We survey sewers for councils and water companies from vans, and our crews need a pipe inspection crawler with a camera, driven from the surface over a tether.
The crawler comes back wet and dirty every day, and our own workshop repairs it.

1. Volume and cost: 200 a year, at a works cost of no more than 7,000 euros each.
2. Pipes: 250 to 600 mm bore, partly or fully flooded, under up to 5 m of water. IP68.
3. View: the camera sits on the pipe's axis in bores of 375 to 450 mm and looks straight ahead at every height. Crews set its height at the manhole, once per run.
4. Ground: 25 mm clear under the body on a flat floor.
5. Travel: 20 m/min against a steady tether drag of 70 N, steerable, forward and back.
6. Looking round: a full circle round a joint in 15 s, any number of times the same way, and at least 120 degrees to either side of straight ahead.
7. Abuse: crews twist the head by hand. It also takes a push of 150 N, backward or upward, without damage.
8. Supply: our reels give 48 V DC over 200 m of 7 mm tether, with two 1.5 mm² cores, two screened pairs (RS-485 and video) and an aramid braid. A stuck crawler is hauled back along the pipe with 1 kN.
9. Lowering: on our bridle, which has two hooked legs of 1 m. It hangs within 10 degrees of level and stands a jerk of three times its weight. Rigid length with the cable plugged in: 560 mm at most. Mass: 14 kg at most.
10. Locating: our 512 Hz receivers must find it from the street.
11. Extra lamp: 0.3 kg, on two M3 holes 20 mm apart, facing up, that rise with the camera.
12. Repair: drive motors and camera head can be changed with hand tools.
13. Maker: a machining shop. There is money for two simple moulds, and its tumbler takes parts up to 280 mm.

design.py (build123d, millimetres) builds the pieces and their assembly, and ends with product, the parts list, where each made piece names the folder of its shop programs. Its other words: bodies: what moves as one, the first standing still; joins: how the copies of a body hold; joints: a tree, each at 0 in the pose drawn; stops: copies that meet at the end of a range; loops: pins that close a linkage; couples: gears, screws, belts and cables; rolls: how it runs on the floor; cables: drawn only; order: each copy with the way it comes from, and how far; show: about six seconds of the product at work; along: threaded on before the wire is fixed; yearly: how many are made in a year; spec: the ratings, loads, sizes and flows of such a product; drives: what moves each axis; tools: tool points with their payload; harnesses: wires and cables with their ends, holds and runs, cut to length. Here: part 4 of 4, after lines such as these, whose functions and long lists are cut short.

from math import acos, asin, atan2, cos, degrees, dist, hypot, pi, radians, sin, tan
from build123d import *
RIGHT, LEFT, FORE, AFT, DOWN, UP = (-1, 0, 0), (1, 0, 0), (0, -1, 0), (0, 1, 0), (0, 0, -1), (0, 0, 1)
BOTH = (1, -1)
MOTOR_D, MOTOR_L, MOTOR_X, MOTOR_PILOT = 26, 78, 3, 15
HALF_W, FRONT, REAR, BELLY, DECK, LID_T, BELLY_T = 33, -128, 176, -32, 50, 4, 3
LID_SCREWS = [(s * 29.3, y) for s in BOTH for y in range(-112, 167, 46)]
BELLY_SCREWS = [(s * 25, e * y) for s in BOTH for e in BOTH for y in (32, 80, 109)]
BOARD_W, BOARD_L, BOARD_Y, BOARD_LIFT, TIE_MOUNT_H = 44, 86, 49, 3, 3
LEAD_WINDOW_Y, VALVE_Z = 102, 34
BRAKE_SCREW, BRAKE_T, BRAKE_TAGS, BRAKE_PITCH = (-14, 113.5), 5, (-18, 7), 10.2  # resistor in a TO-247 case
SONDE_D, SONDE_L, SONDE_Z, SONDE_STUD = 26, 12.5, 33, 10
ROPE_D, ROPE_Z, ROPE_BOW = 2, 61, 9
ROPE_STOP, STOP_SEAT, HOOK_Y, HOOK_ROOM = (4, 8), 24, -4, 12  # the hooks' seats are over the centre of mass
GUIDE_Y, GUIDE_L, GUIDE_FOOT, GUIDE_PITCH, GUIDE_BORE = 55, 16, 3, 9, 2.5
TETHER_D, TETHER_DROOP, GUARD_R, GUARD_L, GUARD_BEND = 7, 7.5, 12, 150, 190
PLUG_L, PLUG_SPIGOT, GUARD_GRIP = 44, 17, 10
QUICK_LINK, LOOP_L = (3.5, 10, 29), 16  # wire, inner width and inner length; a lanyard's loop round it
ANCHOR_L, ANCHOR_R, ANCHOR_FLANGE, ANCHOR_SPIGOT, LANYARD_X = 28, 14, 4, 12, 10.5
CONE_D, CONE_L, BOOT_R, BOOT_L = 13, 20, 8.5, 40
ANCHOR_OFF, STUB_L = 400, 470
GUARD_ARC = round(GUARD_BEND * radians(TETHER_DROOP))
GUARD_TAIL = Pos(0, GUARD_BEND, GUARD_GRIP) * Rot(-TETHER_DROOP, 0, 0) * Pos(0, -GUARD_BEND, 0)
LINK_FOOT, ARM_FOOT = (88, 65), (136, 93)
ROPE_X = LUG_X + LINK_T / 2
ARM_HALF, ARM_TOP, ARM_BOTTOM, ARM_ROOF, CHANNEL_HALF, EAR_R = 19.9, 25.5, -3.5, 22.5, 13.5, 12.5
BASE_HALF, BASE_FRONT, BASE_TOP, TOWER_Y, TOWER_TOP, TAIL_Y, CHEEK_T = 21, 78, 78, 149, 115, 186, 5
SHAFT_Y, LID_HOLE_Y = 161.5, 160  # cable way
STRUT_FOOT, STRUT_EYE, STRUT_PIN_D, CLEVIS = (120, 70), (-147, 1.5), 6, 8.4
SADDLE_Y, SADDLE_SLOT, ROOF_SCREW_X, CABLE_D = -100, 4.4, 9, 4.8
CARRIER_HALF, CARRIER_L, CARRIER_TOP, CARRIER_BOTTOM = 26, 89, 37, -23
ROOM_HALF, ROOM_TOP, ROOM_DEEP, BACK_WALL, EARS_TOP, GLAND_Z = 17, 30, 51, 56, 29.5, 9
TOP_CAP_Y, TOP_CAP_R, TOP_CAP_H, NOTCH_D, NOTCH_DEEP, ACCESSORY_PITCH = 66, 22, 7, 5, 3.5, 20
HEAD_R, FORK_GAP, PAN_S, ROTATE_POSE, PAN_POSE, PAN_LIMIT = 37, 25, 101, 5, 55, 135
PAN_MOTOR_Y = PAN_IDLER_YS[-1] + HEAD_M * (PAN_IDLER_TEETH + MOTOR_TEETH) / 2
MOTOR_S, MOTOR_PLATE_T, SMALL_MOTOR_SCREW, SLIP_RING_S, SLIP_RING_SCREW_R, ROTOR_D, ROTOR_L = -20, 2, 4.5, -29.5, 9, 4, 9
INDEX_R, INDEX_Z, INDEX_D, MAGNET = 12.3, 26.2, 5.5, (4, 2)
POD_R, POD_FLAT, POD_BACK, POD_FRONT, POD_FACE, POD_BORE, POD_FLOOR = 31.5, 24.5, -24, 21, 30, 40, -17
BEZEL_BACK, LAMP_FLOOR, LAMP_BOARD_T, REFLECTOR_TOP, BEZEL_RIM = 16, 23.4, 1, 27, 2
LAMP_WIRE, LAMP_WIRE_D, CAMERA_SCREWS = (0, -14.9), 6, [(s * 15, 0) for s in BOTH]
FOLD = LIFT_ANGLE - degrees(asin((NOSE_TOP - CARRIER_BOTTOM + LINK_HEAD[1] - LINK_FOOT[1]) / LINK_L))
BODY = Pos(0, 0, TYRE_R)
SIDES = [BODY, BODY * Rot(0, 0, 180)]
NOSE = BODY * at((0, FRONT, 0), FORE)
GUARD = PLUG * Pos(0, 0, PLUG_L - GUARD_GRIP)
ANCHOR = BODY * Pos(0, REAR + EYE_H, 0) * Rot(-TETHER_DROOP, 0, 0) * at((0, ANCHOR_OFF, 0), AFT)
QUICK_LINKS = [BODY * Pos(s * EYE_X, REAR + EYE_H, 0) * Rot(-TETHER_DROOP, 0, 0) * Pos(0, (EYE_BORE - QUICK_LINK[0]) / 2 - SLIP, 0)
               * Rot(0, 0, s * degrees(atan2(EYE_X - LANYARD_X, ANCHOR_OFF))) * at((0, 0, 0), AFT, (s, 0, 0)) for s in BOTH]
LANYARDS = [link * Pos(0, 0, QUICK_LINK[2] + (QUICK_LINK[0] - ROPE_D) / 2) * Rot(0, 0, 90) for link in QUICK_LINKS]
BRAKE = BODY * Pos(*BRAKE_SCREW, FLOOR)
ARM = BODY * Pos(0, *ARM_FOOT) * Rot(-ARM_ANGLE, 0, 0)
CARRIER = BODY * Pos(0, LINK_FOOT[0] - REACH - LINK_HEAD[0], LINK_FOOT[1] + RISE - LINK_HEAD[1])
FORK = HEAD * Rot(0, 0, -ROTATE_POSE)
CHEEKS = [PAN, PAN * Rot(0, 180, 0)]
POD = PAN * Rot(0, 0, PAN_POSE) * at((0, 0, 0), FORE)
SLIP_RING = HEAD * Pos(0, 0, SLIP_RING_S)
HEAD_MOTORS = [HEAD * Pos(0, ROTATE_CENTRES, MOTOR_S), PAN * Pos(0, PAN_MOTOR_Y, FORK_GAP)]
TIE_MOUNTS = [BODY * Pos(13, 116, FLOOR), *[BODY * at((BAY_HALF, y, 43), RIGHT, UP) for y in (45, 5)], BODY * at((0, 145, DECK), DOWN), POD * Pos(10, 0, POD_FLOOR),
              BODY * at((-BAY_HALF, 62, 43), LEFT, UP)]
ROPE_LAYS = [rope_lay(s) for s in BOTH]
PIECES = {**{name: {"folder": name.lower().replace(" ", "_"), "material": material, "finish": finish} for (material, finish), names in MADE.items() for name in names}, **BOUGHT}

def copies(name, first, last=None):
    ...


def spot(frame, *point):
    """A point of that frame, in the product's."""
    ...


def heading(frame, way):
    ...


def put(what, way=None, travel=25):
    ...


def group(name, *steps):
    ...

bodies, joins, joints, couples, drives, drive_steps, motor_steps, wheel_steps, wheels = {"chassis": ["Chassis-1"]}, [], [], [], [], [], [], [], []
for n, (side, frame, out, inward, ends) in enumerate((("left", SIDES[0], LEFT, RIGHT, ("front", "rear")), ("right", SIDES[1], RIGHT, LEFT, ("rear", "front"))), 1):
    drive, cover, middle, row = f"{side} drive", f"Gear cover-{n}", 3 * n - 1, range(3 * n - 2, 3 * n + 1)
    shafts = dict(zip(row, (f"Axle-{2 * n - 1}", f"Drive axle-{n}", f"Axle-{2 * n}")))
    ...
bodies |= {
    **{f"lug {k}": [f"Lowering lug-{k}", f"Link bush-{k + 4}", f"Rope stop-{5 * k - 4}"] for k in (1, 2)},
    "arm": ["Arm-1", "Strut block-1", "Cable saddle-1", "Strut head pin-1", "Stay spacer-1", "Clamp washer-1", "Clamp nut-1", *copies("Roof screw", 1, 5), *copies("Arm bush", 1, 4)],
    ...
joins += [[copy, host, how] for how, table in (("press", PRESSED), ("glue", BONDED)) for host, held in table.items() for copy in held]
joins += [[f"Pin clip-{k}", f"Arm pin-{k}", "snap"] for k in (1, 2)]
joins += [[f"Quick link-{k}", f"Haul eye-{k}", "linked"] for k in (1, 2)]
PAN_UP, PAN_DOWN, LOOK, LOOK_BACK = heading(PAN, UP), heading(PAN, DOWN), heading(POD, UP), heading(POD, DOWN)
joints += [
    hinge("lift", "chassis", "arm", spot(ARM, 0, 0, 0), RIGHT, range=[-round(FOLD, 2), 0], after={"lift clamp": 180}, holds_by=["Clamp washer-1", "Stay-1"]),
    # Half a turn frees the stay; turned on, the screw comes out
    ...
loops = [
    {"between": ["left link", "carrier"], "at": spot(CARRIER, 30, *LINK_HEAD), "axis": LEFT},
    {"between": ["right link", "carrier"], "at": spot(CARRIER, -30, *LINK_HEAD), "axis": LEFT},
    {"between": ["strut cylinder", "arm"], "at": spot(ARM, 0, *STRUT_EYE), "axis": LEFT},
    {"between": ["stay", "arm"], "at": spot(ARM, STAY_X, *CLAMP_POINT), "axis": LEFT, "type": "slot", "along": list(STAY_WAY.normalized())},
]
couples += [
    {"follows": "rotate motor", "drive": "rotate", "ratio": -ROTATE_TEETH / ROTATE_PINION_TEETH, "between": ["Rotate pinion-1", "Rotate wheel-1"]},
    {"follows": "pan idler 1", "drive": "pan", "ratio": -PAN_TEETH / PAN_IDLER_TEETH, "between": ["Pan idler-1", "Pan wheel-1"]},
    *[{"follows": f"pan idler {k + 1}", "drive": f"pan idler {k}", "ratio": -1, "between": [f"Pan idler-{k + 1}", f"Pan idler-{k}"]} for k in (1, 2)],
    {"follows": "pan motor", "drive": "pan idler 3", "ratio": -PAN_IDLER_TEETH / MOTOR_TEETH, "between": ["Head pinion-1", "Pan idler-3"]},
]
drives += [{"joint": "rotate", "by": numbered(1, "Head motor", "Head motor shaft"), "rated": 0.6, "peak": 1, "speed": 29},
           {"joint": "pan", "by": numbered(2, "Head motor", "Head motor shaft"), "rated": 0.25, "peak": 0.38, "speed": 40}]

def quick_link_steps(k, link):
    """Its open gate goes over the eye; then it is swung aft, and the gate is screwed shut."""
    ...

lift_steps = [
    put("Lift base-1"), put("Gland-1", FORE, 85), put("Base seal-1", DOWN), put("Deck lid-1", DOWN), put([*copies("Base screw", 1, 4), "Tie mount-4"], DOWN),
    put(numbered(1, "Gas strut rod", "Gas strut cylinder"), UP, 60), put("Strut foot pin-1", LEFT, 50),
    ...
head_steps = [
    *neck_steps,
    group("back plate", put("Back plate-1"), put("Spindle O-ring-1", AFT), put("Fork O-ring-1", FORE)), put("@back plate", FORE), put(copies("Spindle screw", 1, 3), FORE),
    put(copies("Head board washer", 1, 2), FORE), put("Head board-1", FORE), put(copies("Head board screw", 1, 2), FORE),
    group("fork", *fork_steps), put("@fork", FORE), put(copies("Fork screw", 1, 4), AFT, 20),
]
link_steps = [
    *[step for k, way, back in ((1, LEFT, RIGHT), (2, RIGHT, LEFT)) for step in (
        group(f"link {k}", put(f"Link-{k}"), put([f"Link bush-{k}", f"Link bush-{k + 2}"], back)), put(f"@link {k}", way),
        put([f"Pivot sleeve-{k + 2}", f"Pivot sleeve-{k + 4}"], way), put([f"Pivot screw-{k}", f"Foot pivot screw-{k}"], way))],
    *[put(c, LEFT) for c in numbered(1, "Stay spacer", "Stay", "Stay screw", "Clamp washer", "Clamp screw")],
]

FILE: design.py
order = [
    put("Chassis-1"), *drive_steps, *motor_steps,
    put("Belly seal-1", DOWN), put("Belly plate-1", DOWN), put(copies("Belly screw", 1, len(BELLY_SCREWS)), DOWN),
    put("Nose seal-1", FORE), put("Sonde coil-1", FORE, 30), put("Nose-1", FORE), put("Nose screw-1", LEFT), put("Nose screw-2", RIGHT),
    put(["Tether socket-1", "Fill valve-1"], AFT), put(copies("Haul eye", 1, 2), AFT), put(copies("Eye screw", 1, 4), AFT),
    put("Brake resistor-1", UP, 40), put("Resistor screw-1", UP, 45),
    put(copies("Board spacer", 1, 8), UP, 45), put(["Power board-1", "Control board-1"], UP, 45), put(copies("Board screw", 1, 8), UP, 50),
    put("Tie mount-1", UP, 40), {"put": copies("Tie mount", 2, 3), "path": [[-3, 0, 0], [0, 0, 20]]}, {"put": ["Tie mount-6"], "path": [[3, 0, 0], [0, 0, 20]]},
    put("Lid seal-1", UP), group("lift", *lift_steps), put("@lift", UP), put(copies("Lid screw", 1, len(LID_SCREWS)), UP, 45),
    put("Neck seal-1", FORE), group("head", *head_steps), put("@head", FORE, 55), put(copies("Neck screw", 3, 4), AFT, 65),
    *[{"put": [f"Neck screw-{k}"], "path": [[0, 54, 0], [1.3 * s, 0, 0], [0, 11, 0]]} for k, s in enumerate(BOTH, 1)], *link_steps,
    *[step for k, way, back in ((1, LEFT, RIGHT), (2, RIGHT, LEFT)) for step in (
        put(f"Side rail-{k}", way), put(copies("Rail screw", 4 * k - 3, 4 * k), way),
        put(copies("Rope guide", 2 * k - 1, 2 * k), way), put(copies("Guide screw", 4 * k - 3, 4 * k), way),
        group(f"lug {k}", put(f"Lowering lug-{k}"), put(f"Link bush-{k + 4}", back), put(f"Rope stop-{5 * k - 4}", way)),
        put(f"@lug {k}", way), put(f"Pivot sleeve-{k}", way), put(f"Lug screw-{k}", way),
        # Each rope is swaged at the bench, with its lug and guides on it
        {"put": copies("Rope stop", 5 * k - 3, 5 * k), "in_place": "threaded"})],
    *wheel_steps,
    # The crawler parts from its tether by hand: the lanyards' loops leave by these two gates, and the plug by its locking ring.
    *[step for k, link in enumerate(QUICK_LINKS, 1) for step in quick_link_steps(k, link)],
    # Boot, anchor and guard are threaded onto the tether, and its braid is potted, before its plug is soldered on
    put("Tether plug-1", AFT), put("Bend guard-1", AFT),
    group("anchor", put("Tether anchor-1"), {"put": ["Anchor potting-1"], "in_place": "poured"}, put(["Anchor boot-1", *copies("Rope stop", 11, 12)], heading(ANCHOR, UP), 30)),
    put("@anchor", AFT), {"put": copies("Lanyard ferrule", 1, 2), "in_place": "threaded"},
]


# Wiring

TETHER_AMPS = 1.8  # 2.6 for two seconds
BRAKE_AMPS = 2.3  # 2.8 in each pulse
# The nets of each plug, from pin 1
TETHER_NETS = "+48V GND DATA_A DATA_B VIDEO_P VIDEO_N SCREEN"
LINK_NETS = "+24V +24V GND GND +12V SUPPLY +3V3 DATA_A DATA_B ROTATE_F ROTATE_R ROTATE_A ROTATE_B"
HEAD_NETS = "+12V GND DATA_A DATA_B VIDEO_P VIDEO_N"
ROTATE_NETS, PAN_NETS = (f"{m}_1 +3V3 {m}_A {m}_B GND {m}_2" for m in ("ROTATE", "PAN"))
LIFT_NETS = f"{HEAD_NETS} {ROTATE_NETS}"
DRIVE_NETS, BRAKE_NETS = {"left": "LEFT_1 LEFT_2", "right": "RIGHT_1 RIGHT_2"}, "+24V BRAKE"
COIL_NETS, CAMERA_NETS, LAMP_NETS, INDEX_NETS = "SONDE COIL", "+12V GND VIDEO_P VIDEO_N", "+12V LAMP", "+3V3 INDEX GND"
CORES = {  # colour and amps
    "+48V": ("red", TETHER_AMPS), "+24V": ("red", 1.1), "+12V": ("red", 0.7), "+3V3": ("pink", 0.02), "GND": ("black", 0.7), "DATA_A": ("green", 0.05), "DATA_B": ("yellow", 0.05),
    "VIDEO_P": ("white", 0.02), "VIDEO_N": ("brown", 0.02), "SCREEN": ("grey", 0.01), "SUPPLY": ("white", 0.01), "INDEX": ("green", 0.01),
    "SONDE": ("red", 0.05), "COIL": ("blue", 0.05), "LAMP": ("blue", 0.25), "BRAKE": ("orange", BRAKE_AMPS),
    **{f"{motor}_{end}": (colour, amps if end.isdigit() else 0.01) for motor, amps in (("LEFT", 1), ("RIGHT", 1), ("ROTATE", 0.25), ("PAN", 0.25))
       for end, colour in zip("12ABFR", ("orange", "blue", "grey", "violet", "orange", "blue"))},
}


def socket(board, ref, **words):
    return {"board": f"{board} board-1", "ref": ref, **words}


def end(copy, by, frame, point, out, row=LEFT, **words):
    return {"on": copy, "by": by, "at": spot(frame, *point), "out": heading(frame, out), "row": heading(frame, row), **words}


def hold(frame, point, along, **words):
    return {"at": spot(frame, *point), "along": heading(frame, along), **words}


def tie(k, bundle):
    return hold(TIE_MOUNTS[k - 1], (0, 0, TIE_MOUNT_H + bundle / 2), AFT, tie=f"Tie mount-{k}")


def led(frame, *points):
    return [spot(frame, *point) for point in points]


def wires(nets, start, stop, size, first=1, amps=None):
    """One wire for each net; amps: the current of the supply pair, if it isn't the rail's own."""
    gauge, sheath = size.split()
    return [[net, f"{start}.{first + k}", f"{stop}.{k + 1}", f"{gauge} {CORES[net][0]} {sheath}", amps if amps and net[0] in "+G" else CORES[net][1]]
            for k, net in enumerate(nets.split())]


def cores(nets, size=None, amps=None):
    """One core for each net; size and amps: those of a heavier supply pair."""
    core = lambda net: (f"{CORES[net][0]} {size}", amps) if size and net[0] in "+G" else CORES[net]
    return [[net, str(k), str(k), *core(net)] for k, net in enumerate(nets.split(), 1)]


def head_motor_socket(k):
    return end(f"Head motor-{k}", "JST SH 6", HEAD_MOTORS[k - 1], (6, 0, -27), LEFT, AFT)


def inline(by, frame, point, out, row, body, mates, **words):
    return {"by": by, "at": spot(frame, *point), "out": heading(frame, out), "row": heading(frame, row), "body": body, "mates": mates, **words}


HEAD_PLUG, LAMP_PLUG = (-13, 39, 9), (-9, 0, 0)
IN_GUARD = GUARD_L - GUARD_GRIP - 5
harnesses = [
    # The tether has a supply pair, and two 100 ohm twisted pairs for data and video, each in a screen of its own, inside an aramid braid.
    # The screens' drain is earthed at the reel, where the video is equalised. Of its 200 m only the first length is laid
    {"name": "Tether", "after": "@anchor",
     "ends": {"plug": end("Tether socket-1", "M23 7", BODY, (0, REAR + PLUG_L, 0), AFT, drawn="Tether plug-1", fitted_in_place=True),
              "reel": {"by": "open", "at": spot(ANCHOR, 0, 0, CONE_L / 2 + 65), "out": heading(ANCHOR, DOWN)}},
     "holds": {"guard": hold(GUARD * GUARD_TAIL, (0, 0, IN_GUARD - GUARD_ARC), UP, by="Bend guard-1"), "anchor": hold(ANCHOR, (0, 0, CONE_L / 2), UP, by="Anchor potting-1")},
     "runs": [["plug", IN_GUARD, "guard", STUB_L - IN_GUARD + CONE_L / 2, *led(BODY, (-52, 418, -14), (-103, 477, -16), (-52, 530, -34)), "anchor", 65, "reel"]],
     "cables": [{"kind": "7x0.14 blue screened cable in twisted pairs", "d": TETHER_D, "from": "plug", "to": "reel", "cores": cores(TETHER_NETS, "1.5 mm2", TETHER_AMPS)}]},
    {"name": "Inlet", "after": "Tie mount-2",
     "ends": {"socket": end("Tether socket-1", "solder", BODY, (0, REAR - 10, 0), FORE, pitch=2.5), "board": socket("Power", "J1")},
     "holds": {"floor": tie(1, 5)},
     "runs": [{"via": ["socket", 68, *led(BODY, (6, 145, 8), (12, 133, 25)), "floor", 54, *led(BODY, (13, 100, 32), (12, 88, 45)), "board"], "cover": "twisted"}],
     "wires": wires(TETHER_NETS, "socket", "board", "AWG22 silicone", amps=TETHER_AMPS)},
    {"name": "Board link", "after": "Board screw-1",
     "ends": {"power": socket("Power", "J3"), "control": socket("Control", "J1")},
     "runs": [["power", 40, *led(BODY, (0, 1, 45)), "control"]],
     "wires": wires(LINK_NETS, "power", "control", "AWG22 silicone")},
    {"name": "Brake", "after": "Tie mount-6",
     "ends": {"board": socket("Power", "J4", keyed="by length"), "resistor": end("Brake resistor-1", "solder", BRAKE, (0, *BRAKE_TAGS), UP, pitch=BRAKE_PITCH)},
     "holds": {"wall": tie(6, 3.2)},
     "runs": [{"via": ["board", 46, "wall", 44, "resistor"], "cover": "twisted"}],
     "wires": wires(BRAKE_NETS, "board", "resistor", "AWG22 silicone", amps=BRAKE_AMPS)},
    {"name": "Left motor", "after": "Tie mount-2",
     "ends": {"motor": end("Drive motor-1", "lead", SIDES[0], (MOTOR_X, LEAD_WINDOW_Y, MOTOR_D / 2), UP, AFT, pitch=2), "board": socket("Control", "J2", keyed="by length")},
     "holds": {"rear": tie(2, 2.7), "front": tie(3, 2.7)},
     "runs": [{"via": ["motor", 95, *led(BODY, (5, 101, 27), (12, 106, 38), (21, 90, 43)), "rear", 43, "front", 34, "board"], "cover": "twisted"}],
     "wires": wires(DRIVE_NETS["left"], "motor", "board", "AWG24 silicone")},
    {"name": "Right motor", "after": "Board screw-1",
     "ends": {"motor": end("Drive motor-2", "lead", SIDES[1], (MOTOR_X, LEAD_WINDOW_Y, MOTOR_D / 2), UP, AFT, pitch=2), "board": socket("Control", "J3", keyed="by length")},
     "runs": [{"via": ["motor", 55, *led(BODY, (-4, -99, 36), (-5, -90, 46)), "board"], "cover": "twisted"}],
     "wires": wires(DRIVE_NETS["right"], "motor", "board", "AWG24 silicone")},
    {"name": "Locating coil", "after": "Board screw-1",
     "ends": {"coil": end("Sonde coil-1", "lead", NOSE, (0, SONDE_Z, -SONDE_STUD), DOWN, pitch=1.5), "board": socket("Control", "J4")},
     "runs": [["coil", 50, *led(BODY, (3, -105, 36), (6, -95, 44)), "board"]],
     "wires": wires(COIL_NETS, "coil", "board", "AWG24 PTFE")},
    # The head parts from the lift at two plugs, which come out of the carrier with it.
    {"name": "Lift", "after": "@carrier",
     "ends": {"board": socket("Power", "J2", fitted_in_place=True),
              "lower": hold(BODY, (0, TOWER_Y + 7, ARM_FOOT[1]), FORE, by="strip"), "upper": hold(CARRIER, (0, ROOM_DEEP - 1, GLAND_Z), FORE, by="strip", body="carrier"),
              "head": inline("PicoBlade 6", CARRIER, HEAD_PLUG, UP, AFT, "carrier", "Head.lift", fitted_in_place=True, after="@head"),
              "motor": head_motor_socket(1) | {"fitted_in_place": True}},
     "holds": {"tower": hold(BODY, (0, TOWER_Y - 4, ARM_FOOT[1]), FORE, by="Gland-1"), "saddle": hold(ARM, (0, SADDLE_Y, ARM_ROOF - SADDLE_SLOT / 2), FORE, by="Cable saddle-1"),
               "carrier": hold(CARRIER, (0, BACK_WALL + 4, GLAND_Z), FORE, by="Gland-2"), "lid": tie(4, 3.2)},
     "runs": [["board", 110, *led(BODY, (0, 96, 44), (1, 114, 36), (0, 134, 24), (-12, 138, 24), (-8, 132, 40)), "lid", 68, *led(BODY, (0, SHAFT_Y, 56), (0, SHAFT_Y + 3, 85)), "lower",
               11, "tower", 125, "saddle", 122, *led(ARM, (0, STRUT_EYE[0], 18)), "carrier", 10, "upper"],
              ["upper", 55, *led(CARRIER, (-6, 44, 10), (-12, 48, 20), (-12, 43, 27)), "head"],
              ["upper", 85, *led(CARRIER, (9, 44, 5), (13, 44, -10), (13, 33, -8), (13, 33, 22), (14, 41, 25)), "motor"]],
     "cables": [{"kind": "12x0.08 robot cable in twisted pairs", "d": CABLE_D, "from": "lower", "to": "upper", "cores": cores(LIFT_NETS)}],
     "wires": wires(LIFT_NETS, "board", "lower", "AWG28 PTFE") + wires(HEAD_NETS, "upper", "head", "AWG28 PTFE") + wires(ROTATE_NETS, "upper", "motor", "AWG28 PTFE", 7, 0.02)},
    {"name": "Head", "after": "Slip ring screw-1",
     "ends": {"ring": end("Slip ring stator-1", "lead", SLIP_RING, (0, 0, -15), DOWN, pitch=1), "lift": inline("PicoBlade 6", CARRIER, HEAD_PLUG, DOWN, AFT, "carrier", "Lift.head")},
     "runs": [["ring", 45, *led(CARRIER, (-3, 48, -6), (-9, 44, -12)), "lift"]],
     "wires": wires(HEAD_NETS, "lift", "ring", "AWG30 PTFE")},
    {"name": "Slip ring", "after": "Head board screw-1",
     "ends": {"ring": end("Slip ring rotor-1", "lead", SLIP_RING, (0, 0, ROTOR_L), UP, pitch=0.7), "board": socket("Head", "J1", fitted_in_place=True)},
     "runs": [["ring", 87, *led(FORK, (0, 0, 29), (-4, 0, 33.7), (-9, 0, 39), (-12, 1, 46)), "board"]],
     "wires": wires(HEAD_NETS, "ring", "board", "AWG30 PTFE")},
    {"name": "Pan motor", "after": "@upper cheek",
     "ends": {"motor": head_motor_socket(2), "board": socket("Head", "J2")},
     "runs": [["motor", 50, *led(FORK, (16, -8, 44), (17, 0, 49), (13, 11, 47)), "board"]],
     "wires": wires(PAN_NETS, "motor", "board", "AWG30 PTFE", amps=0.02)},
    # The lamps' leads are soldered to the loose board.
    {"name": "Lamps", "after": "Lamp board-1",
     "ends": {"board": socket("Lamp", "J1", out=LOOK_BACK), "pod": inline("PicoBlade 2", POD, LAMP_PLUG, FORE, LEFT, "pod", "Pod.lamps")},
     "holds": {"bezel": hold(POD, (*LAMP_WIRE, BEZEL_BACK + 1.5), DOWN, by="Lamp wire potting-1", after="Lamp wire potting-1")},
     "runs": [["board", 6, "bezel", 35, *led(POD, (-3, -15, 0)), "pod"]],
     "wires": wires(LAMP_NETS, "pod", "board", "AWG30 PTFE", amps=0.25)},
    # Tied down in the open pod; its leads reach the bezel while that is held clear.
    {"name": "Pod", "after": "Tie mount-5",
     "ends": {"video": socket("Head", "J3", fitted_in_place=True), "dimmer": socket("Head", "J4", fitted_in_place=True),
              "index": end("Index switch-1", "lead", CHEEKS[1], (0, INDEX_R, INDEX_Z + 3), UP, pitch=0.8),
              "camera": end("Camera module-1", "JST SH 4", POD, (0, -5, BEZEL_BACK - 10), DOWN),
              "lamps": inline("PicoBlade 2", POD, LAMP_PLUG, AFT, LEFT, "pod", "Lamps.pod", after="@bezel")},
     "holds": {"port": hold(CHEEKS[1], (0, PAN_MOTOR_Y, FORK_GAP + 1), UP, by="Grommet-1", after="@pod"),
               "channel": hold(CHEEKS[1], (0, 30, 33.4), FORE), "floor": tie(5, 2.1)},
     "runs": [["video", 45, *led(FORK, (-12, -11, 47), (-3, -12, 48)), "port"], ["dimmer", 38, *led(FORK, (9, -14, 47), (3, -14, 47)), "port"],
              ["port", 35, *led(CHEEKS[1], (0, 52, 33.5)), "channel", 97, *led(CHEEKS[1], (4, 14, 33.5), (2, 5, 33.5), (0, 0, 27), (0, 0, 5)), *led(POD, (5, 12, -6)), "floor"],
              ["channel", 21, "index"],
              ["floor", 85, *led(POD, (5, -14, -14), (-10, -12, -14), (-12, 2, -13), (-3, 0, -10)), "camera"],
              ["floor", 85, *led(POD, (4, -16, -11), (-15, -7, -9), (-14, 10, -7), (-8, 14, -1)), "lamps"]],
     "wires": wires(CAMERA_NETS, "video", "camera", "AWG30 PTFE", amps=0.13) + wires(LAMP_NETS, "dimmer", "lamps", "AWG30 PTFE", amps=0.25)
     + wires(INDEX_NETS, "dimmer", "index", "AWG30 PTFE", 3, 0.01)},
]


def on_rope(body, frame, *zs, x=0, way=UP):
    return [[body, spot(frame, x, 0, z), heading(frame, way)] for z in zs]


def rope(*through):
    return {"d": ROPE_D, "finish": "stainless steel", "through": list(through)}


def lowering_rope(k, lug, front, ahead, behind, rear):
    """Fast at both ends. The stop behind the front guide keeps its little slack between the guides, where no tyre reaches it."""
    half = ROPE_STOP[1] / 2
    return rope(*on_rope(f"lug {k}", lug, -half, 3 * half), *on_rope("chassis", front, -half - GUIDE_L, half), *on_rope("chassis", ahead, -half, half),
                *on_rope("chassis", behind, -half, half), *on_rope("chassis", rear, -half - GUIDE_L, half))


def lanyard(side, frame):
    """Takes the tether's pull from the anchor to a quick link in an eye on the chassis, past the plug."""
    ends, r = (LOOP_L, LOOP_L + ROPE_STOP[1]), ROPE_D / 2
    return rope(*on_rope("chassis", frame, *ends[::-1], x=r, way=DOWN), *on_rope("chassis", frame, 4, x=4, way=DOWN), *on_rope("chassis", frame, 0, way=RIGHT),
                *on_rope("chassis", frame, 4, x=-4), *on_rope("chassis", frame, *ends, x=-r), *on_rope("chassis", ANCHOR, 0, ANCHOR_FLANGE + ROPE_STOP[1], x=side * LANYARD_X))


lowering_ropes = [lowering_rope(k, *lay) for k, lay in enumerate(ROPE_LAYS, 1)]
lanyards = [lanyard(s, frame) for s, frame in zip(BOTH, LANYARDS)]

product = {
    "name": "Pipe inspection crawler",
    "yearly": 200,
    "pieces": PIECES, "bodies": bodies, "joins": joins, "joints": joints, "loops": loops, "couples": couples, "drives": drives, "order": order,
    "stops": [{"joint": "lift", "at": 0, "between": ["Arm-1", "Lift base-1"]}, {"joint": "lift", "at": -round(FOLD, 2), "between": ["Carrier-1", "Nose-1"]}],
    "rolls": {"along": FORE, "wheels": wheels},
    "tools": [{"on": "Window-1", "at": spot(POD, 0, 0, POD_FACE), "payload_kg": 0}, {"on": "Top cap-1", "at": spot(CARRIER, 0, TOP_CAP_Y, CARRIER_TOP + TOP_CAP_H), "payload_kg": 0.3}],
    # Rails: 48 V from the reel, fused at 4 A; the stop button of the control unit above ground cuts it.
    #   200 m of tether are a loop of 5.3 ohm, and leave 38 V at 1.8 A and 34 V at the peak of 2.6 A, 89 W.
    #   24 V, 2.1 A and 3 A at the peak, fused at 5 A, and 12 V, fused at 1 A, from the power board's converters. The 24 V drops out under 27 V at the inlet, 106 W.
    #   What the drives give back, 53 W when a haul on the tether skids the tyres, goes from 27.7 V into the brake resistor: U4 and Q1 of the power board, harness Brake.
    #   3.3 V from a regulator on the head board, and from one on the control board, which either rail keeps alive.
    # Drive motors, 24 V 1 A, chopped at 3 A: bridges U1 and U2 of the control board, harnesses Left motor and Right motor. Stalled, each takes 26 W, 1.1 A of the rail.
    #   The controller reads both currents (U8, U9) and the inlet's voltage. It matches the sides' speeds by them, holds both drives together to 72 W,
    #   and folds a motor back to 1 A after two seconds.
    # Rotate motor, 12 V, chopped at its rated 0.25 A like the pan motor: bridge U3 of the power board, harness Lift; its encoder goes on through Board link to the control board.
    # Pan motor and its encoder: bridge U3 and the controller of the head board, harness Pan motor. Supply, RS-485 and video cross the slip ring.
    # Camera, 12 V 0.13 A, the pan index switch, and lamps, 12 V 0.22 A, dimmed by Q1 of the head board: harnesses Pod and Lamps. Locating coil: Q1 of the control board.
    "harnesses": harnesses,
    "cables": lowering_ropes + lanyards,
    "show": [
        {"move": {"pan": -PAN_POSE}, "light": True, "seconds": 0.8},
        {"move": {"roll": 220}, "seconds": 1.5},
        {"move": {"lift clamp": 180}, "seconds": 0.3},
        {"move": {"lift": -30}, "seconds": 1},
        {"move": {"lift": -6}, "seconds": 0.8},
        {"move": {"lift clamp": 0, "pan": -90 - PAN_POSE}, "seconds": 0.7},
        {"move": {"rotate": 360}, "seconds": 1.8},
        {"move": {"pan": 0}, "seconds": 0.8},
    ],
    "spec": {"grams": 11000, "volts": 48, "watts": 86, "ip": 68,
             "loads": [*[{"joint": f"{side} drive", "newton_metres": 8} for side in ("left", "right")], {"in": "Chassis-1", "bar": 1},
                       # A jerk of three times the weight on the lowering ropes
                       *[{"on": f"Rope guide-{k}", "newtons": 340, "way": FORE, "at": spot(BODY, s * ROPE_X, GUIDE_Y + GUIDE_L / 2, ROPE_Z)} for k, s in zip((1, 4), BOTH)],
                       # Pulled sideways, one lanyard takes the whole haul
                       *[{"on": eye, "newtons": newtons, "way": way} for eye in copies("Haul eye", 1, 2) for newtons, way in ((500, AFT), (1000, LEFT))], *[{"on": "Pod-1", "newtons": 150, "way": way} for way in (AFT, UP)]]},
}
